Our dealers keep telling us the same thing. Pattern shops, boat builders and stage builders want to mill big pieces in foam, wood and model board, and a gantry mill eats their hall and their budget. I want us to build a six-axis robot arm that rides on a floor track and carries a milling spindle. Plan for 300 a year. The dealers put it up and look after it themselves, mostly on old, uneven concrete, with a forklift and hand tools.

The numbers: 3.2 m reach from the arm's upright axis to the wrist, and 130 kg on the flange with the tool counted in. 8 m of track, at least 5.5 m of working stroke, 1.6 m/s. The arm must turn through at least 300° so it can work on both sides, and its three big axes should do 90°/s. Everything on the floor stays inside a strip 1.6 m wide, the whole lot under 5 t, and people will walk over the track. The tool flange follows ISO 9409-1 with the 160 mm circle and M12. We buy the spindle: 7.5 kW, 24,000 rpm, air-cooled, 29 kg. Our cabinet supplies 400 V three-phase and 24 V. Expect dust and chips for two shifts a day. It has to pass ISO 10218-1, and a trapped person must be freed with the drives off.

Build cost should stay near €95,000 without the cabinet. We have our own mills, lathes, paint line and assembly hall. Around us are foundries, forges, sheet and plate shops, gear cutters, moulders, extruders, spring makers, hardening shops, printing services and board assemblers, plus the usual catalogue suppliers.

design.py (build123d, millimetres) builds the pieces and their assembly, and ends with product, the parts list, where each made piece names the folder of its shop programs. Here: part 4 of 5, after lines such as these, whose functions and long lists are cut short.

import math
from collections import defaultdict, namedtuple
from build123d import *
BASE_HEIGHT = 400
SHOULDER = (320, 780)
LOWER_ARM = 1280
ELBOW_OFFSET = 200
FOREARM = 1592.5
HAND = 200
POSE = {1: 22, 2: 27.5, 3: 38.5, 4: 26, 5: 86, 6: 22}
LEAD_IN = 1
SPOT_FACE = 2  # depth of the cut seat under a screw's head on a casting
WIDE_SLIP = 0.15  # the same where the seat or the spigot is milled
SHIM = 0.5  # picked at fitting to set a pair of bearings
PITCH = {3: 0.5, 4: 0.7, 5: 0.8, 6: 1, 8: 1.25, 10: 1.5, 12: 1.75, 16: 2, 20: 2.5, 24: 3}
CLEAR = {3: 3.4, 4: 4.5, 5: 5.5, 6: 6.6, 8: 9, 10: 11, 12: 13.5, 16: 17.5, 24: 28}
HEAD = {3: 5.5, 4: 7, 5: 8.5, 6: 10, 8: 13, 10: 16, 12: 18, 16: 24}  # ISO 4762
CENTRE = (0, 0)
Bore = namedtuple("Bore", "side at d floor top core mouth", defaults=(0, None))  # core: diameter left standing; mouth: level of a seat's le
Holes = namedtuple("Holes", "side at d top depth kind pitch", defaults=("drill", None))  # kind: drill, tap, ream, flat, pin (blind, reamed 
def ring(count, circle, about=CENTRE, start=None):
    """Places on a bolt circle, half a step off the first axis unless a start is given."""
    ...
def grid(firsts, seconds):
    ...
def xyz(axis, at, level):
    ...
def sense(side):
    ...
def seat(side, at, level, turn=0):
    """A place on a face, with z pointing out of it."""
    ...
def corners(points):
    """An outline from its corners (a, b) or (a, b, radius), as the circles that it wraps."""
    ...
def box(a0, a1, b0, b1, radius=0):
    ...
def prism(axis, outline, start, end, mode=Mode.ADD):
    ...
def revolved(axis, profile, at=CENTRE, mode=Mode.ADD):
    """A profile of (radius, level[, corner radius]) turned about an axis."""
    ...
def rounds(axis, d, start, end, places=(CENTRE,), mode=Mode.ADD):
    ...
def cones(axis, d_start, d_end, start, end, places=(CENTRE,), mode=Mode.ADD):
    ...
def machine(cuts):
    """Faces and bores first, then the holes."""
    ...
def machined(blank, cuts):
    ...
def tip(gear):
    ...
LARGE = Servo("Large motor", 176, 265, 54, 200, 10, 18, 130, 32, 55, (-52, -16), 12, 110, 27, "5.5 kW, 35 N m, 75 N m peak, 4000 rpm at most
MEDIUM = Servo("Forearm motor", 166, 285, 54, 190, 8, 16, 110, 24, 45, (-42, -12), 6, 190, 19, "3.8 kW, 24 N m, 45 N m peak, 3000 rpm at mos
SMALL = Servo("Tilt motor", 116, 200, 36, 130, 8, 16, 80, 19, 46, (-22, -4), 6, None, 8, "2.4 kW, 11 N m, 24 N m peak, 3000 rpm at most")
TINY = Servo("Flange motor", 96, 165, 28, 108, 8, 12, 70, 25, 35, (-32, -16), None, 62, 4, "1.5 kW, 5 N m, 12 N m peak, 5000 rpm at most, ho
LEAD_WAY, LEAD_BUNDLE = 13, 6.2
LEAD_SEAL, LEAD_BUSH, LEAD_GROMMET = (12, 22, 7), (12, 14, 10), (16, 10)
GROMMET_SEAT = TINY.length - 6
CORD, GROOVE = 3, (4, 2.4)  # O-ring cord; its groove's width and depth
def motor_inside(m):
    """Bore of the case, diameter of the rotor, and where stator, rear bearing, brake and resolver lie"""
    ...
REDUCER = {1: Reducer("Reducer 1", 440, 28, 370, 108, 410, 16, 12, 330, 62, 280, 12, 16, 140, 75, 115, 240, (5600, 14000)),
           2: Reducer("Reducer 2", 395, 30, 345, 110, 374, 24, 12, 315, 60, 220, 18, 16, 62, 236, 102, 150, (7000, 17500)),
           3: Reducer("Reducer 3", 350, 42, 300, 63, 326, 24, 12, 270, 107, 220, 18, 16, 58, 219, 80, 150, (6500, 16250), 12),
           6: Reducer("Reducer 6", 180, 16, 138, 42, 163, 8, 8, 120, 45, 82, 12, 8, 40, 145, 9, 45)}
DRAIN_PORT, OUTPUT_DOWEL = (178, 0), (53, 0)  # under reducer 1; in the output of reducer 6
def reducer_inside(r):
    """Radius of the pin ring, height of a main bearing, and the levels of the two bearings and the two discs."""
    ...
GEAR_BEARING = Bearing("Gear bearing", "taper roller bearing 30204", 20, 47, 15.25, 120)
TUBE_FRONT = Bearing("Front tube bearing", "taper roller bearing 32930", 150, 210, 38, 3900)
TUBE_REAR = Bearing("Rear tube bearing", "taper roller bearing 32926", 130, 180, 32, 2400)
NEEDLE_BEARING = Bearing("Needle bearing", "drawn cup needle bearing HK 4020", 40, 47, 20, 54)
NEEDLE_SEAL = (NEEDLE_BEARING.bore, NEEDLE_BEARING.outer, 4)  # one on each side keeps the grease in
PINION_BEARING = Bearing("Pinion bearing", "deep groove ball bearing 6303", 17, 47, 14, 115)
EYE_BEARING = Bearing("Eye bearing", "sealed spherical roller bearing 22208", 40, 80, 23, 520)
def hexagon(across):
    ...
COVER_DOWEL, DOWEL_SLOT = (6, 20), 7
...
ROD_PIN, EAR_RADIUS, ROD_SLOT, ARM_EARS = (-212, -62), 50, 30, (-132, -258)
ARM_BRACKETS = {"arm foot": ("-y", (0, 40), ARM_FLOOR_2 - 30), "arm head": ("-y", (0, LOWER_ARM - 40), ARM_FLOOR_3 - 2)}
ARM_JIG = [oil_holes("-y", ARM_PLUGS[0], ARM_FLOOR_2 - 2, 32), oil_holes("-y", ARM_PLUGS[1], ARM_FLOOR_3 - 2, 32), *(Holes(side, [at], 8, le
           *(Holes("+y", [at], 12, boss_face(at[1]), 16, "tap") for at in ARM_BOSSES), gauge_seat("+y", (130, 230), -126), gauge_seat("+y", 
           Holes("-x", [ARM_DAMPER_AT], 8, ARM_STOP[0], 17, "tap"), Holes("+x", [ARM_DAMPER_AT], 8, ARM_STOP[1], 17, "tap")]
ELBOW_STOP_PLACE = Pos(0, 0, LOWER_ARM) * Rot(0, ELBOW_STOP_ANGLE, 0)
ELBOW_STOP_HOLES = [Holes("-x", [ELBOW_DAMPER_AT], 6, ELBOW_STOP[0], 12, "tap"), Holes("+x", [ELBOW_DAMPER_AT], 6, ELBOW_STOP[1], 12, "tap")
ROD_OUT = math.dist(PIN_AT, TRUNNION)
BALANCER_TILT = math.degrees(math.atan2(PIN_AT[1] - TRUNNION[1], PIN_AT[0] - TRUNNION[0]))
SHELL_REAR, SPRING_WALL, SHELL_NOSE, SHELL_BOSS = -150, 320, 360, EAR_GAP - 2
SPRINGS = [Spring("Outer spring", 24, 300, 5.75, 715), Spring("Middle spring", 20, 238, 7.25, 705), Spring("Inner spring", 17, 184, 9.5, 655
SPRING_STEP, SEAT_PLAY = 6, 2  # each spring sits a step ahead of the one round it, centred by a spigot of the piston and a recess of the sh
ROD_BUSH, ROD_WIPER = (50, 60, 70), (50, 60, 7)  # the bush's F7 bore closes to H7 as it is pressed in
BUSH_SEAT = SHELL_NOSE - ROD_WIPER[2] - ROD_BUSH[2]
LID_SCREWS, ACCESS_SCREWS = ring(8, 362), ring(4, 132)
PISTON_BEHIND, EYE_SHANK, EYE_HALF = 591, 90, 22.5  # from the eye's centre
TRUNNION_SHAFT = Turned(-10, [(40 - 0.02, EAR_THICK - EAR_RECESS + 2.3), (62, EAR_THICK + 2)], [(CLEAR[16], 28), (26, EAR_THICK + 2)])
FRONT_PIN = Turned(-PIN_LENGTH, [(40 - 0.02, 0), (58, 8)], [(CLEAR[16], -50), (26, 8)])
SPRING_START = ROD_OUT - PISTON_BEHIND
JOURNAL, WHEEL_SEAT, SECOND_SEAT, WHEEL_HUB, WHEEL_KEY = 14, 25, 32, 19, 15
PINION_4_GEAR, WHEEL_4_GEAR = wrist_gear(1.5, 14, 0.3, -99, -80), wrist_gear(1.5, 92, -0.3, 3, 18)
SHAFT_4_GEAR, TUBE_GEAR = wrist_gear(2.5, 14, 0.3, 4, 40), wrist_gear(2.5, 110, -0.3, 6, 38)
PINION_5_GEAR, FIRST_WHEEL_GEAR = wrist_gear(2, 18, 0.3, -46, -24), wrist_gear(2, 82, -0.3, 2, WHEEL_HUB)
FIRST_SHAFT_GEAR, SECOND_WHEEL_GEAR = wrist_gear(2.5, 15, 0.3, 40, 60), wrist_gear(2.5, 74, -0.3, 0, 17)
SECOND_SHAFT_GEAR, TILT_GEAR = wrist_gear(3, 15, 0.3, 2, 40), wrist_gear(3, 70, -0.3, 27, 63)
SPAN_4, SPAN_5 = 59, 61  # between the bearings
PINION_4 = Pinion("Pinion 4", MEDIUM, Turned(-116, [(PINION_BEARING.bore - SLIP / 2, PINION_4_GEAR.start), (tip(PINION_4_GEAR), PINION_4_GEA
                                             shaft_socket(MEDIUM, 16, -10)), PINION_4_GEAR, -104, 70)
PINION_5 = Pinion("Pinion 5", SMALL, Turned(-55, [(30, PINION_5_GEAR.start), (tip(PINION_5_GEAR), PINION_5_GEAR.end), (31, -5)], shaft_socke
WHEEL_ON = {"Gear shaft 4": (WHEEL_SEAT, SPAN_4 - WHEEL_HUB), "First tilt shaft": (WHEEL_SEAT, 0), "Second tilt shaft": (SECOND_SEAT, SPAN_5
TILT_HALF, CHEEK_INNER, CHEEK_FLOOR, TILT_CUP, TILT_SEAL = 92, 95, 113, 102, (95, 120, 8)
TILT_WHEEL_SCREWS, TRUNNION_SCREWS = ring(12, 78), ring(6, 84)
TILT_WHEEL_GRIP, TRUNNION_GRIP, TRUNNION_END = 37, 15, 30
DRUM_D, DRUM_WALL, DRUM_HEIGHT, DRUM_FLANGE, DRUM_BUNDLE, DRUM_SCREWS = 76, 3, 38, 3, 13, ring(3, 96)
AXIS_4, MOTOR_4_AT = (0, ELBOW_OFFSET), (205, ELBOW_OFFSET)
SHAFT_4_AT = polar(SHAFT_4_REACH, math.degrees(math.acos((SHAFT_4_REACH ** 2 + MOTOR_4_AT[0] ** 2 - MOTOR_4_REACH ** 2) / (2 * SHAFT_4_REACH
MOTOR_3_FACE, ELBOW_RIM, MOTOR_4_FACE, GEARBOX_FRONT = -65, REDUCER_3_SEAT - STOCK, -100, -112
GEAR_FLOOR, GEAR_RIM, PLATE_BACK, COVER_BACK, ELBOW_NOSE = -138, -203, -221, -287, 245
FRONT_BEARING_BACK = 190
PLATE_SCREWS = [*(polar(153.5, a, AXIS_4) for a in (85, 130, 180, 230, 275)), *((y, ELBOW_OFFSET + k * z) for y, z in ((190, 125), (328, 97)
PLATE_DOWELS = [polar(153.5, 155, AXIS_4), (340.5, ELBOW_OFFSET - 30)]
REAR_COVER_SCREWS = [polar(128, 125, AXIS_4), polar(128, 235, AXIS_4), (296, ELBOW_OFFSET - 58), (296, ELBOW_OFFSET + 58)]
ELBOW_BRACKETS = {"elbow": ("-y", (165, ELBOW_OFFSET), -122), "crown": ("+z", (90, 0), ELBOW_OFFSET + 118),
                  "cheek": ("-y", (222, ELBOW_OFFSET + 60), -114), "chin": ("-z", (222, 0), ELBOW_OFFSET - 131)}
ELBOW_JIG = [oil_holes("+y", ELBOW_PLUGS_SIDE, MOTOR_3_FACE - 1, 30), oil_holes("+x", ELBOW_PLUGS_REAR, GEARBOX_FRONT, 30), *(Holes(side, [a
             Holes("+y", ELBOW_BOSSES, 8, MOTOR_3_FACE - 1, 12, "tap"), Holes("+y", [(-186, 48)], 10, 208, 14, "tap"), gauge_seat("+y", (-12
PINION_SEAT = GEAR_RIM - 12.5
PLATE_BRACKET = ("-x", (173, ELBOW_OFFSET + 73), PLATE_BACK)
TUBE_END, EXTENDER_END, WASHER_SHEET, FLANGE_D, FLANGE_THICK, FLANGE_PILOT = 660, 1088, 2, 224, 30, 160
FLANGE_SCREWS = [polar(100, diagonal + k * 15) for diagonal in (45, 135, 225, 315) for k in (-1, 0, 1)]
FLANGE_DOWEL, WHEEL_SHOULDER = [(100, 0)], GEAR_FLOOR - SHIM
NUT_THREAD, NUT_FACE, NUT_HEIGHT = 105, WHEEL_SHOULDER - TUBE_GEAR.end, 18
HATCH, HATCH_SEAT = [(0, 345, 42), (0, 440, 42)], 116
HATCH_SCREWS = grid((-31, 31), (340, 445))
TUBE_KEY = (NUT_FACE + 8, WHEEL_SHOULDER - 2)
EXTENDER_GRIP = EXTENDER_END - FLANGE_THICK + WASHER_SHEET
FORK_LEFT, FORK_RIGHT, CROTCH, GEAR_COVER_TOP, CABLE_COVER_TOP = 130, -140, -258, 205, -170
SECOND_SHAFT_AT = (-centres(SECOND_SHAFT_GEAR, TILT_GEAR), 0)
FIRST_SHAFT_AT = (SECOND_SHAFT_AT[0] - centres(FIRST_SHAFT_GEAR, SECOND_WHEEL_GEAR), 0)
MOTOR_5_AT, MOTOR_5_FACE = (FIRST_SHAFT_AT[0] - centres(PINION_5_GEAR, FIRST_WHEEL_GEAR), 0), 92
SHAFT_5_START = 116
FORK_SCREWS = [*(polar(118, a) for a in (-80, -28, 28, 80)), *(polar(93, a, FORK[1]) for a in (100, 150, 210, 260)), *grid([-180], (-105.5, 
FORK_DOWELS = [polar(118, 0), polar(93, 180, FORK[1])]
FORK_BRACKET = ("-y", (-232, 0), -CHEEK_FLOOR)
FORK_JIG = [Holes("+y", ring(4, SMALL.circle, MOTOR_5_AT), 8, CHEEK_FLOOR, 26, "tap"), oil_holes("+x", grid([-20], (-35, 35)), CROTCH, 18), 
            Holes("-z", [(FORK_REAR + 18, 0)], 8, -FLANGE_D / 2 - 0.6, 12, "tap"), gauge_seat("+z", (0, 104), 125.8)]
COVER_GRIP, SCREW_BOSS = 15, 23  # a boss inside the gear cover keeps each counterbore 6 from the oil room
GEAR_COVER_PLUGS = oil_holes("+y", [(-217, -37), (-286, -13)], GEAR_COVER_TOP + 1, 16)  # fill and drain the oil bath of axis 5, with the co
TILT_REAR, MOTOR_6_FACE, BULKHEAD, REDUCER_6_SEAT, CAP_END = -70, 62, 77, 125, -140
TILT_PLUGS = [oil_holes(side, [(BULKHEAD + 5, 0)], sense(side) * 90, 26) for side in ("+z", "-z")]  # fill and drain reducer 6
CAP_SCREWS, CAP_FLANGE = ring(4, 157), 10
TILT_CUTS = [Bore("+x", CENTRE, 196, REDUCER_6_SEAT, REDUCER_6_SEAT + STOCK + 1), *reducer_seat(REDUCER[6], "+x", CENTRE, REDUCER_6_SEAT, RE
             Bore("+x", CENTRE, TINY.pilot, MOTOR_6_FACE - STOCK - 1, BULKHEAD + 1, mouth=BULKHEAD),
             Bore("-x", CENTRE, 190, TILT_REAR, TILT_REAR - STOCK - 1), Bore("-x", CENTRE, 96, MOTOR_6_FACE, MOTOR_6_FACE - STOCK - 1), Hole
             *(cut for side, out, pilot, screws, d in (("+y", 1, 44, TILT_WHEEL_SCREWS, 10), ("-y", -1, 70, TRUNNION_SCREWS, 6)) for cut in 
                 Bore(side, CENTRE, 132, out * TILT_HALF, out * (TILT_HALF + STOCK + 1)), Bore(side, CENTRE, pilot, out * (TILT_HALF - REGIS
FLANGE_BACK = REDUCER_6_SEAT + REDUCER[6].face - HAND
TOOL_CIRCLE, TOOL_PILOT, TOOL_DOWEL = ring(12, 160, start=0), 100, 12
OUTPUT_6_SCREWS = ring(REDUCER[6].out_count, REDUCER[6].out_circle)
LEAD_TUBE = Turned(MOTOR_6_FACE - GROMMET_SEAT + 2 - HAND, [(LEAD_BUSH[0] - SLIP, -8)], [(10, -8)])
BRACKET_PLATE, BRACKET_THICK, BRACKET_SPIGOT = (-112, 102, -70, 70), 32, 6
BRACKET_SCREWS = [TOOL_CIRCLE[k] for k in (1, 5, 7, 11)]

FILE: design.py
SPINDLE_SCREWS, SPINDLE_GRIP = grid((-92, 30), (-60, 60)), 140
SPINDLE_SOCKET = ((0, 110), 88)
GLAND_HOLE, GLAND_THREAD, GLAND_HEIGHT = Holes("+y", [(0, BRACKET_THICK / 2)], 16, BRACKET_PLATE[3], 10, "tap", 1.5), 6, 21  # the spindle's leads leave the bracket here
SPINDLE_AXIS, SPINDLE_NOSE, CHUCK_END, CUTTER_TIP, CUTTER_D = 105, 128, 235, 310, 12
SPINDLE_BRACKET_CUTS = [Bore("-z", CENTRE, 290, 0, -BRACKET_SPIGOT, TOOL_PILOT - WIDE_SLIP), Holes("-z", TOOL_CIRCLE[:1], TOOL_DOWEL + 0.05, 0, BRACKET_THICK + 2, "ream"),
                        Holes("+z", BRACKET_SCREWS, CLEAR[12], BRACKET_THICK, BRACKET_THICK + 1), Holes("+z", BRACKET_SCREWS, 20, BRACKET_THICK, 13, "flat"), Holes("+z", SPINDLE_SCREWS, 8, BRACKET_THICK, 18, "tap"),
                        Holes("-z", [CENTRE], LEAD_GROMMET[0], -BRACKET_SPIGOT, 30, "flat"), Holes("+y", GLAND_HOLE.at, 12, GLAND_HOLE.top, GLAND_HOLE.top - 4), GLAND_HOLE]


def make_gland():
    with BuildPart() as gland:
        revolved("z", [(0, -GLAND_THREAD), (GLAND_HOLE.d / 2, -GLAND_THREAD), (GLAND_HOLE.d / 2, GLAND_HEIGHT, 3), (0, GLAND_HEIGHT)])
        for levels in ((0, 5), (6, 14)):
            prism("z", hexagon(18), *levels)
        rounds("z", LEAD_BUNDLE, 0, GLAND_HEIGHT, mode=Mode.SUBTRACT)
        rounds("z", 10, -GLAND_THREAD, GLAND_HEIGHT - 10, mode=Mode.SUBTRACT)
    return gland.part


def spindle_bracket_blank():
    with BuildPart() as bracket:
        prism("z", box(*BRACKET_PLATE), -BRACKET_SPIGOT, BRACKET_THICK)
    return bracket.part


def make_spindle_bracket():
    return machined(spindle_bracket_blank(), SPINDLE_BRACKET_CUTS)


def make_spindle_housing():
    end_view = lambda half, low: corners([(-half, low), (half, low), (half, 135), (36, 178), (-36, 178), (-half, 135)])
    with BuildPart() as housing:
        prism("x", end_view(72, BRACKET_THICK), -115, 100)
        prism("x", end_view(71, BRACKET_THICK + 2), -245, -115)
        prism("x", corners([(-70, 44, 20), (70, 44, 20), (70, 150, 50), (36, 178), (-36, 178), (-70, 150, 50)]), -315, -245)  # fan cowl
        prism("z", box(-128, 48, -36, 36), 178, 212)  # terminal box
        cones("x", 16, 14, 100, 112, [(0, 169)])  # cap of the sealing-air port
        rounds("y", 23, 70, SPINDLE_SOCKET[1], [SPINDLE_SOCKET[0]])
        revolved("x", [(0, 100), (62, 100), (62, 112), (50, 116), (48, SPINDLE_NOSE), (0, SPINDLE_NOSE)], (0, SPINDLE_AXIS))
        revolved("x", [(0, -200), (25.05, -200), (25.05, -150.1), (40, -150.1), (40, 40.1), (25.05, 40.1), (25.05, SPINDLE_NOSE), (0, SPINDLE_NOSE)], (0, SPINDLE_AXIS), Mode.SUBTRACT)
        machine([Holes("+z", SPINDLE_SCREWS, CLEAR[8], 180, 150), Holes("+z", SPINDLE_SCREWS, 15, 180, 180 - SPINDLE_GRIP, "flat")])
    return housing.part


def make_spindle_shaft():
    with BuildPart() as shaft:  # with a shrink chuck
        revolved("z", [(0, -198), (25, -198), (25, -150), (39, -150), (39, 40), (25, 40), (25, SPINDLE_NOSE + 1), (36, SPINDLE_NOSE + 1), (34, 160), (22, 175), (14, CHUCK_END),
                       (CUTTER_D / 2 - 0.01, CHUCK_END), (CUTTER_D / 2 - 0.01, CHUCK_END - 40), (0, CHUCK_END - 40)])
    return shaft.part


def make_cutter():
    with BuildPart() as cutter:
        revolved("z", [(0, CHUCK_END - 40), (CUTTER_D / 2, CHUCK_END - 40), (CUTTER_D / 2, CUTTER_TIP, 5.5), (0, CUTTER_TIP)])
        for k in (1, -1):  # two straight flutes
            prism("z", corners([(k * 1.5, 0), (k * 8, 0), (k * 8, k * 8), (k * 1.5, k * 8)]), CUTTER_TIP - 45, CUTTER_TIP, Mode.SUBTRACT)
    return cutter.part


# ---------------------------------------------------------------- the links as they stand
FLOOR = Location()
BASE = Pos(0, 0, BASE_HEIGHT) * Rot(0, 0, 90)
FRAME = BASE * Rot(0, 0, POSE[1])
LOWER = FRAME * Pos(SHOULDER[0], 0, SHOULDER[1]) * Rot(0, POSE[2], 0)
ELBOW = LOWER * Pos(0, 0, LOWER_ARM) * Rot(0, POSE[3], 0)
FORE = ELBOW * Pos(0, 0, ELBOW_OFFSET) * Rot(POSE[4], 0, 0)
TUBE = FORE * seat("+x", CENTRE, 0)
WRIST = FORE * Pos(FOREARM, 0, 0)
TILT = WRIST * Rot(0, POSE[5], 0)
FLANGE = TILT * seat("+x", CENTRE, HAND, POSE[6])
BALANCER = FRAME * Pos(TRUNNION[0], BALANCER_Y, TRUNNION[1]) * Rot(0, -BALANCER_TILT, 0)

# ---------------------------------------------------------------- putting together: every copy gets its place, its body and its step
PLACES, BODIES, GROUPS, JOINS = defaultdict(list), defaultdict(list), [], []


def point(link, *at):
    return [round(value, 3) for value in (link * Pos(*at)).position]


def way(link, side="+z"):
    return [round(value, 6) for value in (link * Pos(*xyz(side, CENTRE, sense(side)))).position - link.position]


def last(name):
    return f"{name}-{len(PLACES[name])}"


def put(name, body, *places):
    copies = []
    for place in places:
        PLACES[name].append(place)
        copies.append(last(name))
    BODIES[body] += copies
    return copies


def step(copies, link, side, travel):
    return {"put": copies, "from": way(link, side), "travel": travel}


def round_corner(straight, link, side, travel):
    """A step with a second move, further out."""
    return {"put": straight["put"], "path": [[value * straight["travel"] for value in straight["from"]], [value * travel for value in way(link, side)]]}


def aside(name, *steps):
    GROUPS.append({"group": name, "steps": list(steps)})
    return ["@" + name]


def first(name, body, *places):
    return {"put": put(name, body, *places)}


def fit(name, body, *places, side="+z", travel=60, press=None, weld=None):
    copies = put(name, body, *places)
    JOINS.extend([copy, last(press or weld), "press" if press else "weld"] for copy in copies if press or weld)
    return step(copies, places[0], side, travel)


def on(link, side, places, level):
    return [link * seat(side, at, level) for at in places]


def screws(d, length, body, link, side, places, level):
    return fit(f"Screw M{d}x{length}", body, *on(link, side, places, level), travel=length + 2)


def by_quarters(name, body, link, side, places, level, travel):
    """Fasteners round a neck: each quarter comes in from its own side."""
    count = len(places) // 4
    return [round_corner(fit(name, body, *on(link, side, places[k:k + count], level), travel=travel), link * Rot(0, 0, 45 + 90 * k / count), "+x", 250) for k in range(0, len(places), count)]


def button_screws(body, link, side, places, level):
    return fit("Button screw", body, *on(link, side, places, level), travel=14)


def oil_plugs(body, link, holes):
    return fit("Oil plug", body, *on(link, holes.side, holes.at, holes.top), travel=200)


def earth_stud(body, link, hole):
    return fit("Earth stud", body, *on(link, hole.side, hole.at, hole.top), travel=30)


def cable_bracket(body, place, *moves):
    path = [[a - b for a, b in zip(point(place, *move), point(place))] for move in (*moves, (0, 0, 200))]
    return [{"put": put("Cable bracket", body, place), "path": path}, fit("Screw M8x12", body, place * Pos(0, 0, BRACKET_SHEET), travel=14)]


def bearing(b, outer_body, inner_body, place, side="+z"):
    return step(put(b.name + " outer ring", outer_body, place) + put(b.name + " inner ring", inner_body, place), place, side, b.width + 60)


def pressed(*pairs):
    JOINS.extend([last(one), last(other), "press"] for one, other in pairs)


def o_ring(pilot, body, place):
    return fit(f"O-ring {pilot}", body, place * Pos(0, 0, GROOVE[1] / 2), side="-z", travel=100)


def meshing(place, gear, other_place, other_gear):
    """The place, turned so that the gear's teeth stand in the other's gaps."""
    toward = lambda a, b: math.degrees(math.atan2((a.inverse() * b).position.Y, (a.inverse() * b).position.X))
    alike = round(Vector(way(place)).dot(Vector(way(other_place))))
    return place * Rot(0, 0, toward(place, other_place) + (180 + alike * toward(other_place, place) * other_gear.teeth) / gear.teeth)


def rack_ratio(gear):
    return 360 / (RACK_PITCH * gear.teeth)


def in_rack(gear, at, level):
    """A place beside the rack, turned so that the gear's teeth stand in its gaps."""
    return seat("+z", at, level, rack_ratio(gear) * ((at[1] - rack_gap(level + gear.end / 2 - RACK_SEAT)) % RACK_PITCH))


def motor(m, body, rotor_body, place, rotor_place, pinion=None, built_in=()):
    """A motor, made ready on the bench with its O-ring and pinion."""
    parts = [copy for part in ("case", "stator", "brake", "resolver") for copy in put(f"{m.name} {part}", body, place)]
    parts += put(m.name + " bearing", body, place * Pos(0, 0, 2), place * Pos(0, 0, motor_inside(m)[2][1][0])) + put(m.name + " rotor", rotor_body, rotor_place)
    steps = [{"put": [*parts, *built_in]}, o_ring(m.pilot, body, place)]
    if pinion:
        steps += [fit(pinion.name, rotor_body, rotor_place, side="-z"), screws(m.centre, pinion.screw_length, rotor_body, rotor_place, "-z", [CENTRE], pinion.screw_seat)]
    return step(aside(rotor_body.replace("rotor", "motor"), *steps), place, "+z", 220)


def motor_screws(m, length, body, place):
    return screws(m.screw, length, body, place, "+z", ring(4, m.circle), m.flange)


def reducer(axis, body, output_body, input_body, place, length):
    r, output = REDUCER[axis], place * Rot(0, 0, POSE[axis] * (-1 if axis == 2 else 1))
    *_, bearings, discs = reducer_inside(r)
    parts = put(r.name + " case", body, place) + put(r.name + " bearing", body, *(place * Pos(0, 0, z) for z in bearings)) + put(r.name + " carrier", output_body, output)
    parts += put(r.name + " disc", output_body, *(output * Pos(0, 0, z) * Rot(0, 0, 180 * k) for k, z in enumerate(discs))) + put(r.name + " input", input_body, place)
    return [step(aside(r.name.lower(), {"put": parts}, o_ring(r.body, body, place), o_ring(r.out_ring, output_body, place * seat("-z", CENTRE, r.face))), place, "+z", 200),
            screws(r.screw, length, body, place, "+z", ring(r.count, r.circle), r.thick - r.sunk)]


FAR_END, NEAR_END = Pos(0, TRACK_END, 0), Pos(0, TRACK_START, 0) * Rot(0, 0, 180)


def track_buffer(end, buffer):
    mouth = end * seat("-y", (STOP_X, BUFFER_Z), END_FACE)
    return [fit(buffer.name, "track", mouth, travel=buffer.behind + 10), fit("Buffer nut", "track", mouth * seat("-z", CENTRE, -BUFFER_POST[1]), travel=buffer.behind)]


def track_end(name, end, module, posts=()):
    steps = [first("End plate", "track", end * seat("-y", CENTRE, END_FACE))]
    for post in posts:
        steps += [fit(post.name, "track", end * Pos(post.x, END_FACE, 0), side="+y"), screws(12, 25, "track", end, "-y", grid([post.screw_x], post.screws), END_BACK)]
    if FLAG_POST in posts:
        steps += [fit("Flag", "track", end, side="-y"), button_screws("track", end, "-y", FLAG_SCREWS, END_FACE - COVER_SHEET)]
    dowels = fit("Stop dowel", "track", *on(end, "+z", grid([PAD_X], STOP_DOWELS), PAD_SEAT - STOP_DOWEL[1] / 2))
    JOINS.extend([dowel, f"Bed module-{module}", "press"] for dowel in dowels["put"])
    return [dowels, fit("Buffer post", "track", end, travel=180), screws(16, 140, "track", end, "+z", grid([PAD_X], STOP_SCREWS), STOP_FOOT_TOP - SPOT_FACE),
            step(aside(name, *steps) if posts else steps[0]["put"], end, "+z", 400), screws(12, 25, "track", end, "+y", END_SCREWS, END_FACE), screws(12, 25, "track", end, "-y", BUFFER_POST_CUTS[-1].at, END_BACK)]


def along_track(places):
    return [(x, y + middle) for middle in MODULE_Y for x, y in places]


LIMIT_SWITCHES = [seat("-x", (y + SWITCH_AT[1], SWITCH_Z), SWITCH_FACE) for y in (MODULE_Y[0], MODULE_Y[-1])]  # a leg covers them at least 230 ahead of the buffers

def build_track():
    modules, splices = [Pos(0, y, 0) for y in MODULE_Y], grid((-PAD_X, PAD_X), [y + MODULE / 2 for y in MODULE_Y[1:]])
    legs = [Pos(0, CARRIAGE_MIDDLE, 0) * Rot(0, 0, turn) for turn in (180, 0)]
    return [first("Bed module", "track", *modules), fit("Levelling foot", "track", *on(FLOOR, "+z", along_track(LEVELLERS), 0), side="-z", travel=100),
            fit("Splice plate", "track", *on(FLOOR, "+z", splices, PAD_SEAT)), earth_stud("track", modules[-1], BED_EARTH),
            screws(16, 30, "track", FLOOR, "+z", [(x, y + k * SPLICE_Y) for x, y in splices for k in (-1, 1)], PAD_SEAT + SPLICE_SHEET),
            fit("Rail", "track", *on(FLOOR, "+z", grid((-RAIL_X, RAIL_X), [0]), RAIL_SEAT)), screws(12, 40, "track", FLOOR, "+z", grid((-RAIL_X, RAIL_X), RAIL_HOLES), RAIL_SEAT + RAIL_GRIP),
            fit("Rack", "track", Pos(0, 0, RACK_SEAT)), screws(10, 45, "track", FLOOR, "+z", grid([RACK_SCREW_X], RACK_HOLES), RACK_SEAT + RACK_GRIP),
            fit("Near cover", "track", *(module * seat("+x", CENTRE, -TRACK_HALF) for module in modules), side="-z", travel=80), button_screws("track", FLOOR, "-x", [(y + k, z) for y in MODULE_Y for k, z in NEAR_SCREWS], -TRACK_HALF),
            fit("Far cover", "track", *(module * seat("+x", CENTRE, SIDE_SEAT) for module in modules), side="+y", travel=120), button_screws("track", FLOOR, "+x", [(y + k, z) for y in MODULE_Y for k, z in FAR_SCREWS], TRACK_HALF),
            fit("Runner block", "carriage", *on(legs[1], "+z", grid((-RAIL_X, RAIL_X), BLOCK_Y), RAIL_SEAT), side="-y", travel=BLOCK_Y[1] - TRACK_START + 100),
            *track_end("far end", FAR_END, 1, (FLAG_POST, SWITCH_POST)), *track_end("near end", NEAR_END, MODULES),
            fit("Carriage leg", "carriage", *legs, travel=100), *(screws(12, 50, "carriage", leg, "+z", LEG_HOLES, LEG_UNDER + LEG_GRIP) for leg in legs), fit("Limit switch", "track", *LIMIT_SWITCHES),
            fit("Deck cover", "track", *modules, travel=260), button_screws("track", FLOOR, "+z", along_track(DECK_POSTS), DECK), *track_buffer(FAR_END, FAR_BUFFER), *track_buffer(NEAR_END, NEAR_BUFFER),
            fit("Chain tray", "track", *(Pos(0, TRAY_START + k * TRAY_LENGTH, 0) for k in range(TRAYS)), side="+x", travel=130),
            fit("Chain guard", "track", *(Pos(GUARD_X, GUARD_END - k * GUARD_LENGTH, 0) * Rot(0, 0, -90) for k in range(GUARDS)))]


TRACK_MOTOR, FELT = seat("+z", DRIVE_AT, TRACK_MOTOR_FACE), seat("+z", FELT_AT, FELT_UNDER)


def build_carriage():
    gearbox, pinion = seat("+z", DRIVE_AT, DRIVE_FLOOR), in_rack(TRACK_GEAR, DRIVE_AT, PINION_UNDER)
    felt = aside("felt wheel", first("Felt axle", "carriage", FELT), fit("Felt pinion", "felt pinion", in_rack(FELT_GEAR, FELT_AT, FELT_UNDER), travel=80), fit("Felt spacer", "carriage", FELT))
    drive = aside("track drive", first("Drive bracket", "carriage", FLOOR),
                  step(put("Gearbox case", "carriage", gearbox) + put("Gearbox output", "track pinion", pinion * Pos(0, 0, DRIVE_FLOOR - PINION_UNDER)) + put("Gearbox input", "track rotor", gearbox), FLOOR, "+z", 250),
                  screws(10, 30, "carriage", FLOOR, "-z", ring(4, GEARBOX_CIRCLE, DRIVE_AT), DRIVE_UNDER + 3),
                  fit("Track pinion", "track pinion", pinion, side="-z", press="Gearbox output"),
                  fit("Pinion washer", "track pinion", pinion * seat("-z", CENTRE, 0)), screws(16, 30, "track pinion", pinion, "-z", [CENTRE], -WASHER_THICK),
                  step(felt, FELT, "-z", 80),
                  motor(LARGE, "carriage", "track rotor", TRACK_MOTOR, TRACK_MOTOR), motor_screws(LARGE, 35, "carriage", TRACK_MOTOR))
    hood = aside("hood", first("Motor hood", "carriage", FLOOR), fit("Hood wall", "carriage", seat("-y", CENTRE, TOWER[2]), weld="Motor hood"),
                 fit("Hood wall", "carriage", seat("-y", CENTRE, TOWER[3] + HOOD_SHEET), side="-z", weld="Motor hood"), fit("Hood side", "carriage", seat("+x", CENTRE, TOWER[1]), weld="Hood wall"))
    dowels = lambda places: fit("Table dowel", "carriage", *on(FLOOR, "+z", places, BASE_HEIGHT - TABLE_DOWEL[1]), travel=70, press="Carriage table")
    return [fit("Carriage table", "carriage", FLOOR), dowels(TABLE_DOWELS), screws(16, 50, "carriage", FLOOR, "+z", TABLE_SCREWS, BASE_HEIGHT - 17),
            step(drive, FLOOR, "+x", 200), dowels(DRIVE_DOWELS), screws(16, 50, "carriage", FLOOR, "+z", DRIVE_SCREWS, BASE_HEIGHT - 17), step(hood, FLOOR, "+z", 330),
            button_screws("carriage", FLOOR, "-x", HOOD_SCREWS, TOWER[0] - HOOD_SHEET), button_screws("carriage", FLOOR, "+x", HOOD_SCREWS, TOWER[1] + HOOD_SHEET),
            fit("Lubricator", "carriage", FLOOR), button_screws("carriage", FLOOR, "+z", LUBRICATOR_SCREWS, TABLE_TOP + 3),
            fit("Towing bracket", "carriage", FLOOR, side="+y"), screws(8, 16, "carriage", FLOOR, "+y", TOW_SCREWS, DRIVE_FRONT + TOW_SHEET),
            fit("Energy chain", "carriage", FLOOR, side="+y", travel=100), screws(8, 16, "carriage", FLOOR, "-z", END_LINK_HOLES.at, TOW_SEAT - TOW_SHEET),
            fit("Locating sleeve", "carriage", *on(FLOOR, "+z", TABLE_SLEEVES, BASE_HEIGHT), press="Carriage table")]


MOTOR = {1: FRAME * seat("+z", MOTOR_1_AT, MOTOR_1_FACE, MOTOR_1_ANGLE + 180), 2: FRAME * seat("+y", SHOULDER, MOTOR_2_FACE), 3: ELBOW * seat("+y", CENTRE, MOTOR_3_FACE),
         4: ELBOW * seat("+x", MOTOR_4_AT, MOTOR_4_FACE, 90), 5: WRIST * seat("-y", MOTOR_5_AT, MOTOR_5_FACE), 6: TILT * seat("-x", CENTRE, MOTOR_6_FACE, 180)}
REDUCER_1, DRAIN = BASE * Pos(0, 0, REDUCER_1_SEAT), BASE * seat("+x", DRAIN_HOLE.at[0], DRAIN_HOLE.top)
TIES = {"base": BASE * seat("+z", BASE_BRACKET, 22), "frame": FRAME * seat(*FRAME_BRACKETS["frame"], 180), "shoulder": FRAME * seat(*FRAME_BRACKETS["shoulder"], -90),
        "web": FRAME * seat(*FRAME_BRACKETS["web"], -90),
        "arm foot": LOWER * seat(*ARM_BRACKETS["arm foot"], 90), "arm head": LOWER * seat(*ARM_BRACKETS["arm head"], -90), "elbow": ELBOW * seat(*ELBOW_BRACKETS["elbow"], -35),
        "crown": ELBOW * seat(*ELBOW_BRACKETS["crown"], 90), "cheek": ELBOW * seat(*ELBOW_BRACKETS["cheek"], -65), "chin": ELBOW * seat(*ELBOW_BRACKETS["chin"], 90),
        "plate": ELBOW * seat(*PLATE_BRACKET, 157), "fork": WRIST * seat(*FORK_BRACKET)}


def ear_bearings():
    """The balancer's bearings and their seals are pressed into the bare frame, with an anvil under the inner face of each ear."""
    steps = []
    for side, face in EAR_FACES:
        cup = FRAME * seat(side, TRUNNION, face - sense(side) * (EAR_RECESS + LEAD_IN + NEEDLE_SEAL[2] + NEEDLE_BEARING.width))
        steps += [fit("Needle seal", "frame", cup * seat("-z", CENTRE, 0), side="-z", press="Frame"), fit("Needle bearing", "frame", cup, press="Frame"),
                  fit("Needle seal", "frame", cup * Pos(0, 0, NEEDLE_BEARING.width), press="Frame")]
    return steps


def build_turning_base():
    frame = aside("frame", first("Frame", "frame", FRAME), *ear_bearings(), fit("Stop pin", "frame", FRAME * seat("+z", STOP_PIN_AT, STOP_PIN_SEAT), side="-z"),
                  screws(8, 100, "frame", FRAME, "-z", [STOP_PIN_AT], STOP_PIN_SEAT + STOP_PIN.start),
                  *(oil_plugs("frame", FRAME, holes) for holes in FRAME_PLUGS), fit("Centre seal", "frame", FRAME * seat("-z", CENTRE, CENTRE_SEAL_SEAT), travel=180, press="Frame"),
                  *cable_bracket("frame", TIES["shoulder"]), *cable_bracket("frame", TIES["web"]))
    r = REDUCER[1]
    turning_base = aside("turning base", first("Base", "carriage", BASE), earth_stud("carriage", BASE, BASE_EARTH), fit("Drain plug", "carriage", DRAIN), *cable_bracket("carriage", TIES["base"]),
                         *reducer(1, "carriage", "frame", "centre gear", REDUCER_1, 50), step(frame, FRAME, "+z", 200),
                         screws(16, 180, "frame", FRAME, "-z", ring(r.out_count, r.out_circle), REDUCER_1_SEAT - r.depth + 14), fit("Cable sleeve", "frame", FRAME, travel=280))
    JOINS.append(["Cable sleeve-1", "Frame-1", "snap"])
    brake_posts = board_holes(BRAKE_BOARD, BRAKE_BOARD_AT)
    return [step(turning_base, BASE, "+z", 100), *by_quarters("Base washer", "carriage", BASE, "+z", BASE_BOLTS, FOOT_HEIGHT - 2, 20), *by_quarters("Base bolt", "carriage", BASE, "+z", BASE_BOLTS, FOOT_HEIGHT + 2, 85),
            motor(LARGE, "frame", "rotor 1", MOTOR[1], meshing(MOTOR[1], PINION_1_GEAR, REDUCER_1, CENTRE_GEAR), PINION_1), motor_screws(LARGE, 35, "frame", MOTOR[1]),
            fit("Battery", "frame", FRAME * seat("+y", BATTERY_AT, BOX_FLOOR), travel=90), screws(4, 10, "frame", FRAME, "+y", BATTERY_SCREWS, BOX_FLOOR + 3),
            fit("Measuring board", "frame", FRAME * seat("+y", MEASURING_BOARD_AT, BOARD_SEAT), travel=80), screws(4, 10, "frame", FRAME, "+y", board_holes(MEASURING_BOARD, MEASURING_BOARD_AT), BOARD_SEAT + BOARD_THICK),
            fit("Standoff", "frame", *on(FRAME, "+y", brake_posts, BOARD_SEAT)), fit("Brake board", "frame", FRAME * seat("+y", BRAKE_BOARD_AT, BOARD_SEAT + STANDOFF)),
            screws(4, 10, "frame", FRAME, "+y", brake_posts, BOARD_SEAT + STANDOFF + BOARD_THICK)]


def build_lower_arm():
    r = REDUCER[2]
    arm = aside("lower arm", first("Lower arm", "lower arm", LOWER), *(oil_plugs("lower arm", LOWER, holes) for holes in ARM_JIG[:2]),
                *(fit(ARM_DAMPER.name, "lower arm", *on(LOWER, holes.side, holes.at, holes.top), travel=20) for holes in ARM_JIG[-2:]),
                *(fit(ELBOW_DAMPER.name, "lower arm", *on(LOWER * ELBOW_STOP_PLACE, holes.side, holes.at, holes.top), travel=15) for holes in ELBOW_STOP_HOLES))
    return [*reducer(2, "frame", "lower arm", "rotor 2", FRAME * seat("-y", SHOULDER, REDUCER_2_SEAT), 50), step(arm, LOWER, "-y", 100),
            screws(16, 60, "lower arm", LOWER, "-y", ring(r.out_count, r.out_circle), ARM_FLOOR_2), *cable_bracket("lower arm", TIES["arm foot"]),
            motor(LARGE, "frame", "rotor 2", MOTOR[2], MOTOR[2]), motor_screws(LARGE, 35, "frame", MOTOR[2])]


EYE = BALANCER * seat("-y", (ROD_OUT, 0), 0)


def build_balancer():
    along = lambda x: BALANCER * seat("+x", CENTRE, x)
    rod = aside("piston rod", first("Balancer rod", "rod", along(ROD_OUT)), fit("Piston", "rod", along(SPRING_START), travel=PISTON_BEHIND, press="Balancer rod"))
    balancer = aside("balancer", first("Balancer shell", "balancer", BALANCER), fit("Rod bush", "balancer", along(BUSH_SEAT), travel=90, press="Balancer shell"),
                     fit("Rod wiper", "balancer", along(SHELL_NOSE - ROD_WIPER[2]), press="Balancer shell"),
                     *(fit(s.name, "balancer", along(SPRING_START + k * SPRING_STEP), side="-z", travel=500) for k, s in enumerate(SPRINGS)), step(rod, BALANCER, "-x", 700), fit("Rod eye", "rod", EYE, side="+x"),
                     bearing(EYE_BEARING, "rod", "lower arm", EYE * Pos(0, 0, -EYE_BEARING.width / 2)), fit("Balancer lid", "balancer", BALANCER, side="-x"), screws(10, 30, "balancer", BALANCER, "-x", LID_SCREWS, SHELL_REAR - 8),
                     *(fit("Eye spacer", "lower arm", EYE * seat(side, CENTRE, sense(side) * EYE_BEARING.width / 2)) for side in ("+z", "-z")))
    steps = [round_corner(step(balancer, BALANCER, "-x", 200), FRAME, "+z", 700)]
    for side, _ in EAR_FACES:
        shaft = BALANCER * seat(side, CENTRE, sense(side) * SHELL_BOSS)
        steps += [fit("Trunnion shaft", "balancer", shaft), screws(16, 60, "balancer", shaft, "+z", [CENTRE], TRUNNION_SHAFT.inside[0][1])]
    pin = LOWER * seat("-y", ROD_PIN, ARM_EARS[1] + 2)
    steps += [fit("Front pin", "lower arm", pin, travel=110), screws(16, 70, "lower arm", pin, "+z", [CENTRE], FRONT_PIN.inside[0][1]),
              fit("Access cover", "balancer", BALANCER * seat("-x", CENTRE, SHELL_REAR - 26)), button_screws("balancer", BALANCER, "-x", ACCESS_SCREWS, SHELL_REAR - 26 - COVER_SHEET)]
    pressed(("Eye bearing outer ring", "Rod eye"))
    return steps


TUBE_WHEEL_PLACE = FORE * seat("-x", CENTRE, WHEEL_SHOULDER)
SHAFT_4_PLACE = meshing(ELBOW * seat("-x", SHAFT_4_AT, GEAR_FLOOR), SHAFT_4_GEAR, TUBE_WHEEL_PLACE, TUBE_GEAR)


# The taper roller bearings of the gear trains are parted: cups are pressed into housing and cover, cones onto their shafts, and each train is lowered in mesh.
def near_bearing(place):
    return place * Pos(0, 0, -GEAR_BEARING.width)


def far_bearing(place, span):
    return place * seat("-z", CENTRE, span + GEAR_BEARING.width)


def housing_cups(housing, body, *places):
    return fit("Gear bearing outer ring", body, *map(near_bearing, places), press=housing)


def cover_cups(cover, body, span, *places):
    return [fit("Gear shim", body, *(place * Pos(0, 0, span + GEAR_BEARING.width) for place in places), side="-z"),
            fit("Gear bearing outer ring", body, *(far_bearing(place, span) for place in places), press=cover)]


def gear_shaft(shaft, wheel, body, place, span):
    d, level = WHEEL_ON[shaft]
    hub = place * Pos(0, 0, level)
    return aside(body, first(shaft, body, place), fit("Wheel key" if d == WHEEL_SEAT else "Wide wheel key", body, hub * Pos(0, 0, 2), side="+x"), fit(wheel, body, hub, side="+z" if level else "-z", press=shaft),
                 *(fit("Gear bearing inner ring", body, cone, side="-z", press=shaft) for cone in (near_bearing(place), far_bearing(place, span))))


def tilt_bearing_place(side):
    return WRIST * seat(side, CENTRE, sense(side) * TILT_CUP)


def tilt_hub(name, place, side):
    return aside(name.lower(), first(name, "tilt", place), fit("Tilt bearing inner ring", "tilt", tilt_bearing_place(side), side="-z", press=name))


def flange_dowel(face, piece):
    return fit("Cover dowel", "forearm", *on(TUBE, "+z", FLANGE_DOWEL, face - COVER_DOWEL[1] / 2), press=piece)

def build_upper_arm():
    r = REDUCER[3]
    front = ELBOW * seat("+x", AXIS_4, FRONT_BEARING_BACK)
    shaft = aside("tube", first("Tube shaft", "forearm", TUBE), fit("Front seal", "elbow", ELBOW * seat("-x", AXIS_4, ELBOW_NOSE), travel=480),
                  fit(TUBE_FRONT.name + " inner ring", "forearm", front, side="-z", travel=480), fit("Tube key", "forearm", TUBE * Pos(0, 0, TUBE_KEY[0]), side="+x"))
    plate = aside("gear plate", first("Gear plate", "elbow", ELBOW), fit("Rear seal", "elbow", ELBOW * seat("+x", AXIS_4, PLATE_BACK), side="-z", press="Gear plate"),
                  fit(PINION_BEARING.name, "elbow", ELBOW * seat("+x", MOTOR_4_AT, PINION_SEAT), press="Gear plate"), *cover_cups("Gear plate", "elbow", SPAN_4, SHAFT_4_PLACE))
    train = aside("train 4", first("Tube wheel", "forearm", TUBE_WHEEL_PLACE),
                  step(gear_shaft("Gear shaft 4", "Wheel 4", "shaft 4", SHAFT_4_PLACE, SPAN_4), ELBOW * Rot(math.degrees(math.atan2(SHAFT_4_AT[1] - ELBOW_OFFSET, SHAFT_4_AT[0])), 0, 0), "+y", 80))
    upper_arm = aside("upper arm", first("Elbow housing", "elbow", ELBOW), *(oil_plugs("elbow", ELBOW, holes) for holes in ELBOW_JIG[:2]), fit(TUBE_FRONT.name + " outer ring", "elbow", front, travel=100),
                      step(shaft, TUBE, "+z", 480), bearing(TUBE_REAR, "elbow", "forearm", TUBE_WHEEL_PLACE * Pos(0, 0, -TUBE_REAR.width - SHIM)), fit("Tube shim", "forearm", TUBE_WHEEL_PLACE * Pos(0, 0, -SHIM), travel=90),
                      housing_cups("Elbow housing", "elbow", SHAFT_4_PLACE), step(train, ELBOW, "-x", 120), fit("Locknut", "forearm", FORE * seat("-x", CENTRE, NUT_FACE)),
                      fit("Cover dowel", "elbow", *on(ELBOW, "-x", PLATE_DOWELS, GEAR_RIM + COVER_DOWEL[1] / 2), press="Elbow housing"),
                      step(plate, ELBOW, "-x", 60), screws(6, 20, "elbow", ELBOW, "-x", PLATE_SCREWS, PLATE_BACK + 8),
                      round_corner(motor(MEDIUM, "elbow", "rotor 4", MOTOR[4], meshing(MOTOR[4], PINION_4_GEAR, SHAFT_4_PLACE, WHEEL_4_GEAR), PINION_4) | {"travel": 132}, ELBOW, "+y", 300),
                      motor_screws(MEDIUM, 30, "elbow", MOTOR[4]),
                      *(each for name in (*ELBOW_BRACKETS, "plate") for each in cable_bracket("elbow", TIES[name])),
                      *reducer(3, "elbow", "lower arm", "rotor 3", ELBOW * seat("-y", CENTRE, REDUCER_3_SEAT), 50))
    pressed(("Front tube bearing outer ring", "Elbow housing"), ("Rear tube bearing outer ring", "Elbow housing"), ("Front tube bearing inner ring", "Tube shaft"), ("Front seal", "Elbow housing"), ("Tube wheel", "Tube shaft"))
    return [step(upper_arm, ELBOW, "+y", 100), screws(16, 60, "lower arm", LOWER, "-y", ring(r.out_count, r.out_circle, ELBOW_AT), ARM_FLOOR_3), *cable_bracket("lower arm", TIES["arm head"]),
            motor(LARGE, "elbow", "rotor 3", MOTOR[3], MOTOR[3]), motor_screws(LARGE, 35, "elbow", MOTOR[3]),
            flange_dowel(TUBE_END, "Tube shaft"), fit("Extender", "forearm", TUBE), *by_quarters("Screw M12x50", "forearm", TUBE, "-z", FLANGE_SCREWS, TUBE_END - FLANGE_THICK - 1, 55)]


DRUM, GROMMET, GLAND = TILT * seat("-y", CENTRE, -TILT_HALF - TRUNNION_END, -120), MOTOR[6] * Pos(0, 0, GROMMET_SEAT), FLANGE * seat("+y", GLAND_HOLE.at[0], GLAND_HOLE.top)
FLANGE_GROMMET = FLANGE * seat("-z", CENTRE, LEAD_GROMMET[1] - BRACKET_SPIGOT)
TILT_WHEEL_PLACE = TILT * seat("+y", CENTRE, TILT_HALF)
SECOND_SHAFT_PLACE = meshing(WRIST * seat("+y", SECOND_SHAFT_AT, SHAFT_5_START), SECOND_SHAFT_GEAR, TILT_WHEEL_PLACE, TILT_GEAR)
FIRST_SHAFT_PLACE = meshing(WRIST * seat("+y", FIRST_SHAFT_AT, SHAFT_5_START), FIRST_SHAFT_GEAR, SECOND_SHAFT_PLACE, SECOND_WHEEL_GEAR)


def build_wrist():
    trunnion = TILT * seat("-y", CENTRE, -TILT_HALF)
    end_cover = motor_inside(TINY)[2][-1][1]
    flange = aside("flange", first("Tool flange", "flange", FLANGE), fit("Lead tube", "flange", FLANGE, side="-z"))
    JOINS.append(["Lead tube-1", "Tool flange-1", "glue"])
    tube_seats = put("Flange motor seal", "rotor 6", MOTOR[6] * seat("-z", CENTRE, end_cover - 2)) + put("Flange motor bush", "tilt", MOTOR[6] * Pos(0, 0, end_cover))
    tilt = aside("tilt", first("Tilt housing", "tilt", TILT), *(oil_plugs("tilt", TILT, holes) for holes in TILT_PLUGS),
                 *reducer(6, "tilt", "flange", "rotor 6", TILT * seat("+x", CENTRE, REDUCER_6_SEAT), 30),
                 motor(TINY, "tilt", "rotor 6", MOTOR[6], MOTOR[6] * Rot(0, 0, 180), built_in=tube_seats), motor_screws(TINY, 25, "tilt", MOTOR[6]),
                 fit("Cover dowel", "flange", FLANGE * seat("+z", OUTPUT_DOWEL, FLANGE_BACK - COVER_DOWEL[1] / 2), press="Reducer 6 carrier"),
                 step(flange, FLANGE, "+z", -LEAD_TUBE.start), screws(8, 25, "flange", FLANGE, "+z", OUTPUT_6_SCREWS, -17), fit("Lead grommet", "tilt", GROMMET, press="Flange motor case"),
                 fit("Motor cap", "tilt", TILT, side="-x"), screws(6, 20, "tilt", TILT, "-x", CAP_SCREWS, TILT_REAR - CAP_FLANGE + SPOT_FACE))
    # The second wheel overhangs three of the tilt wheel's screws: they are laid in beforehand, and the wrist is tilted to tighten them.
    overhung = [at for at in TILT_WHEEL_SCREWS if math.dist(point(TILT_WHEEL_PLACE, *at, SHAFT_5_START - TILT_HALF), point(SECOND_SHAFT_PLACE, 0, 0, 0)) < (tip(SECOND_WHEEL_GEAR) + HEAD[10]) / 2]
    train = aside("train 5", {"put": tilt_hub("Tilt wheel", TILT_WHEEL_PLACE, "+y")}, screws(10, 50, "tilt", TILT_WHEEL_PLACE, "+z", overhung, TILT_WHEEL_GRIP),
                  step(gear_shaft("Second tilt shaft", "Second tilt wheel", "second tilt shaft", SECOND_SHAFT_PLACE, SPAN_5), WRIST, "-x", 100),
                  step(gear_shaft("First tilt shaft", "First tilt wheel", "first tilt shaft", FIRST_SHAFT_PLACE, SPAN_5), WRIST, "-x", 100))
    cover = aside("gear cover", first("Gear cover", "forearm", WRIST), *cover_cups("Gear cover", "forearm", SPAN_5, FIRST_SHAFT_PLACE, SECOND_SHAFT_PLACE))
    wrist = aside("wrist", first("Wrist fork", "forearm", WRIST), oil_plugs("forearm", WRIST, FORK_JIG[1]), step(tilt, WRIST, "+x", 300),
                  *(fit("Tilt seal", "forearm", WRIST * seat(side, CENTRE, sense(side) * (TILT_CUP - TILT_SEAL[2])), press="Wrist fork") for side in ("+y", "-y")),
                  *(fit("Tilt shim", "forearm", WRIST * seat(side, CENTRE, sense(side) * (TILT_CUP - SHIM))) for side in ("+y", "-y")),
                  *(fit("Tilt bearing outer ring", "forearm", tilt_bearing_place(side), press="Wrist fork") for side in ("+y", "-y")),
                  housing_cups("Wrist fork", "forearm", FIRST_SHAFT_PLACE, SECOND_SHAFT_PLACE), step(train, WRIST, "+y", 120),
                  screws(10, 50, "tilt", TILT_WHEEL_PLACE, "+z", [at for at in TILT_WHEEL_SCREWS if at not in overhung], TILT_WHEEL_GRIP),
                  step(tilt_hub("Tilt trunnion", trunnion, "-y"), WRIST, "-y", 60),
                  screws(6, 25, "tilt", trunnion, "+z", TRUNNION_SCREWS, TRUNNION_GRIP), fit("Cable drum", "tilt", DRUM), fit("Countersunk screw", "tilt", *on(DRUM, "+z", DRUM_SCREWS, DRUM_FLANGE), travel=50),
                  motor(SMALL, "forearm", "rotor 5", MOTOR[5], meshing(MOTOR[5], PINION_5_GEAR, FIRST_SHAFT_PLACE, FIRST_WHEEL_GEAR), PINION_5), motor_screws(SMALL, 30, "forearm", MOTOR[5]),
                  fit("Cover dowel", "forearm", *on(WRIST, "+y", FORK_DOWELS, FORK_LEFT - COVER_DOWEL[1] / 2), press="Wrist fork"),
                  step(cover, WRIST, "+y", 60), screws(6, 25, "forearm", WRIST, "+y", FORK_SCREWS, FORK_LEFT + COVER_GRIP), oil_plugs("forearm", WRIST, GEAR_COVER_PLUGS), *cable_bracket("forearm", TIES["fork"]))
    return [flange_dowel(EXTENDER_END, "Extender"), fit("Friction washer", "forearm", TUBE * Pos(0, 0, EXTENDER_END)), step(wrist, WRIST, "+x", 60), *by_quarters("Screw M12x50", "forearm", TUBE, "-z", FLANGE_SCREWS, EXTENDER_GRIP, 55)]


SOCKETS = {"power": BASE * seat("-y", POWER_SOCKET, -HOUSING_HALF), "signal": BASE * seat("-y", SIGNAL_SOCKET, -HOUSING_HALF)}


def pedestal_bracket():
    """No hand reaches into the pedestal, so this bracket is strapped to the harness outside it and then screwed in."""
    bracket, screw = cable_bracket("frame", TIES["frame"], (-62, 0, 4))
    return [bracket | {"put": aside("pedestal bracket", {"put": bracket["put"]})}, screw]


def close_covers():
    hatch = TUBE * seat("+x", CENTRE, HATCH_SEAT)
    JOINS.extend([["Housing gasket-1", "Base-1", "glue"], ["Warning plate-1", "Board cover-1", "glue"]])
    return [fit("Housing gasket", "carriage", BASE, travel=170), fit("Connector housing", "carriage", BASE, travel=170), screws(8, 25, "carriage", BASE, "+z", HOUSING_LUGS, HOUSING_TOP - SPOT_FACE),
            fit("Signal socket", "carriage", SOCKETS["signal"]), screws(3, 10, "carriage", BASE, "-y", SIGNAL_SCREWS, -HOUSING_HALF - SIGNAL_FLANGE[1]),
            fit("Power socket", "carriage", SOCKETS["power"]), screws(4, 12, "carriage", BASE, "-y", POWER_SCREWS, -HOUSING_HALF - 4), fit("Blanking cap", "carriage", BASE * seat("-x", USER_SOCKET, RECESS_FLOOR)),
            fit("Cable entry", "frame", FRAME, side="+y", travel=120, press="Frame"), fit("Board cover", "frame", FRAME, side="+y"), screws(6, 25, "frame", FRAME, "+y", BOX_SCREWS, BOX_RIM + COVER_GRIP),
            *(fit(name, "frame", FRAME * seat("+y", GUARD_AT, GUARD_SEAT)) for name in ("Brake keypad", "Button guard")), screws(4, 10, "frame", FRAME, "+y", GUARD_SCREWS, GUARD_SEAT + GUARD_FOOT),
            fit("Warning plate", "frame", FRAME * seat("+y", WARNING_AT, BOARD_COVER_TOP)),
            fit("Rear cover", "elbow", ELBOW, side="-x"), screws(6, 25, "elbow", ELBOW, "-x", REAR_COVER_SCREWS, PLATE_BACK - COVER_GRIP),
            fit("Hatch cover", "forearm", hatch), button_screws("forearm", hatch, "+z", HATCH_SCREWS, COVER_SHEET),
            fit("Cable cover", "forearm", WRIST, side="-y"), screws(6, 25, "forearm", WRIST, "-y", FORK_SCREWS, FORK_RIGHT - COVER_GRIP)]


SPINDLE = FLANGE * seat("+x", (0, SPINDLE_AXIS), 0)


def build_spindle():
    bracket = aside("spindle bracket", first("Spindle bracket", "flange", FLANGE), fit("Lead grommet", "flange", FLANGE_GROMMET, press="Spindle bracket"))
    return [fit("Tool dowel", "flange", FLANGE * seat("+z", TOOL_CIRCLE[0], -20), press="Tool flange"), step(bracket, FLANGE, "+z", 60), screws(12, 35, "flange", FLANGE, "+z", BRACKET_SCREWS, BRACKET_THICK - 13),
            fit("Gland", "flange", GLAND), step(put("Spindle housing", "flange", FLANGE) + put("Spindle shaft", "spindle", SPINDLE), FLANGE, "+z", 60), screws(8, 120, "flange", FLANGE, "+z", SPINDLE_SCREWS, SPINDLE_GRIP),
            fit("Cutter", "spindle", SPINDLE, press="Spindle shaft")]


# The balancer goes in with its rod drawn out, where a jacking screw holds it through the access cover's opening
# Screws (class 12.9) and the rod's eye get threadlocker; plugs, screws into oil rooms and the covers' faces get sealant; neither is listed as a join
STEPS = build_track() + build_carriage() + build_turning_base() + build_lower_arm() + build_balancer() + build_upper_arm() + build_wrist() + pedestal_bracket() + close_covers() + build_spindle()
JOINS += [[unit + " input-1", rotor, "press"] for unit, rotor in (("Gearbox", "Large motor rotor-1"), ("Reducer 2", "Large motor rotor-3"), ("Reducer 3", "Large motor rotor-4"), ("Reducer 6", "Flange motor rotor-1"))]

# ---------------------------------------------------------------- pieces
PAINT, BRIGHT, BLACK = "#c9cacc paint", "steel", "blackened steel"
MADE = [("ductile iron", PAINT, ["Bed module", "Carriage leg", "Drive bracket", "Base", "Frame", "Lower arm", "Balancer shell", "Balancer lid", "Elbow housing", "Tube shaft", "Extender", "Wrist fork", "Tilt housing", "Buffer post"]),
        ("aluminium A356", PAINT, ["Connector housing", "Board cover", "Gear plate", "Rear cover", "Gear cover", "Cable cover", "Motor cap"]),
        ("mild steel S235", PAINT, ["Splice plate", "End plate", "Flag post", "Cam post", "Chain guard", "Carriage table", "Deck cover", "Towing bracket"]),
        ("steel DC01", PAINT, ["Near cover", "Far cover", "Motor hood", "Hood wall", "Hood side", "Hatch cover", "Flag", "Chain tray"]),
        ("steel DC01", "zinc steel", ["Cable bracket", "Friction washer"]),
        ("case-hardening steel 16MnCr5", BRIGHT, ["Track pinion", "Pinion 1", "Pinion 4", "Gear shaft 4", "Wheel 4", "Tube wheel", "Pinion 5", "First tilt shaft", "First tilt wheel", "Second tilt shaft", "Second tilt wheel", "Tilt wheel"]),
        ("alloy steel 42CrMo4", BLACK, ["Locating sleeve", "Stop pin", "Felt axle", "Eye spacer", "Tilt trunnion"]), ("alloy steel 42CrMo4", "chrome", ["Balancer rod", "Lead tube"]),
        ("alloy steel 42CrMo4", PAINT, ["Rod eye", "Front pin", "Tool flange"]), ("case-hardening steel 16MnCr5", PAINT, ["Trunnion shaft"]),
        ("structural steel S355", BRIGHT, ["Piston"]), ("aluminium 6061-T6", PAINT, ["Access cover", "Spindle bracket"]),
        ("acetal (POM)", "black plastic", ["Cable sleeve", "Felt spacer"]), ("PA12", "#c9cacc plastic", ["Button guard", "Cable drum"]), ("FR4", "green plastic", ["Brake board", "Measuring board"]),
        ("silicone", "#c9cacc rubber", ["Brake keypad"]), ("spring steel", BLACK, [s.name for s in SPRINGS]), ("alloy steel 42CrMo4", BLACK, ["Pinion washer"])]


def male(d, length, pitch=None, top=0):
    return [{"male": True, "d": d, "pitch": pitch or PITCH[d], "from": [0, 0, top], "to": [0, 0, top - length]}]


def tapped(*patterns):
    return [{"male": False, "d": h.d, "pitch": h.pitch or PITCH[h.d], "from": xyz(h.side, at, h.top), "to": xyz(h.side, at, h.top - sense(h.side) * h.depth)} for h in patterns for at in h.at]


def bought(name, grams, finish=BRIGHT, material="steel", **more):
    return {"bought": name, "grams": round(grams), "finish": finish, "material": material, **more}
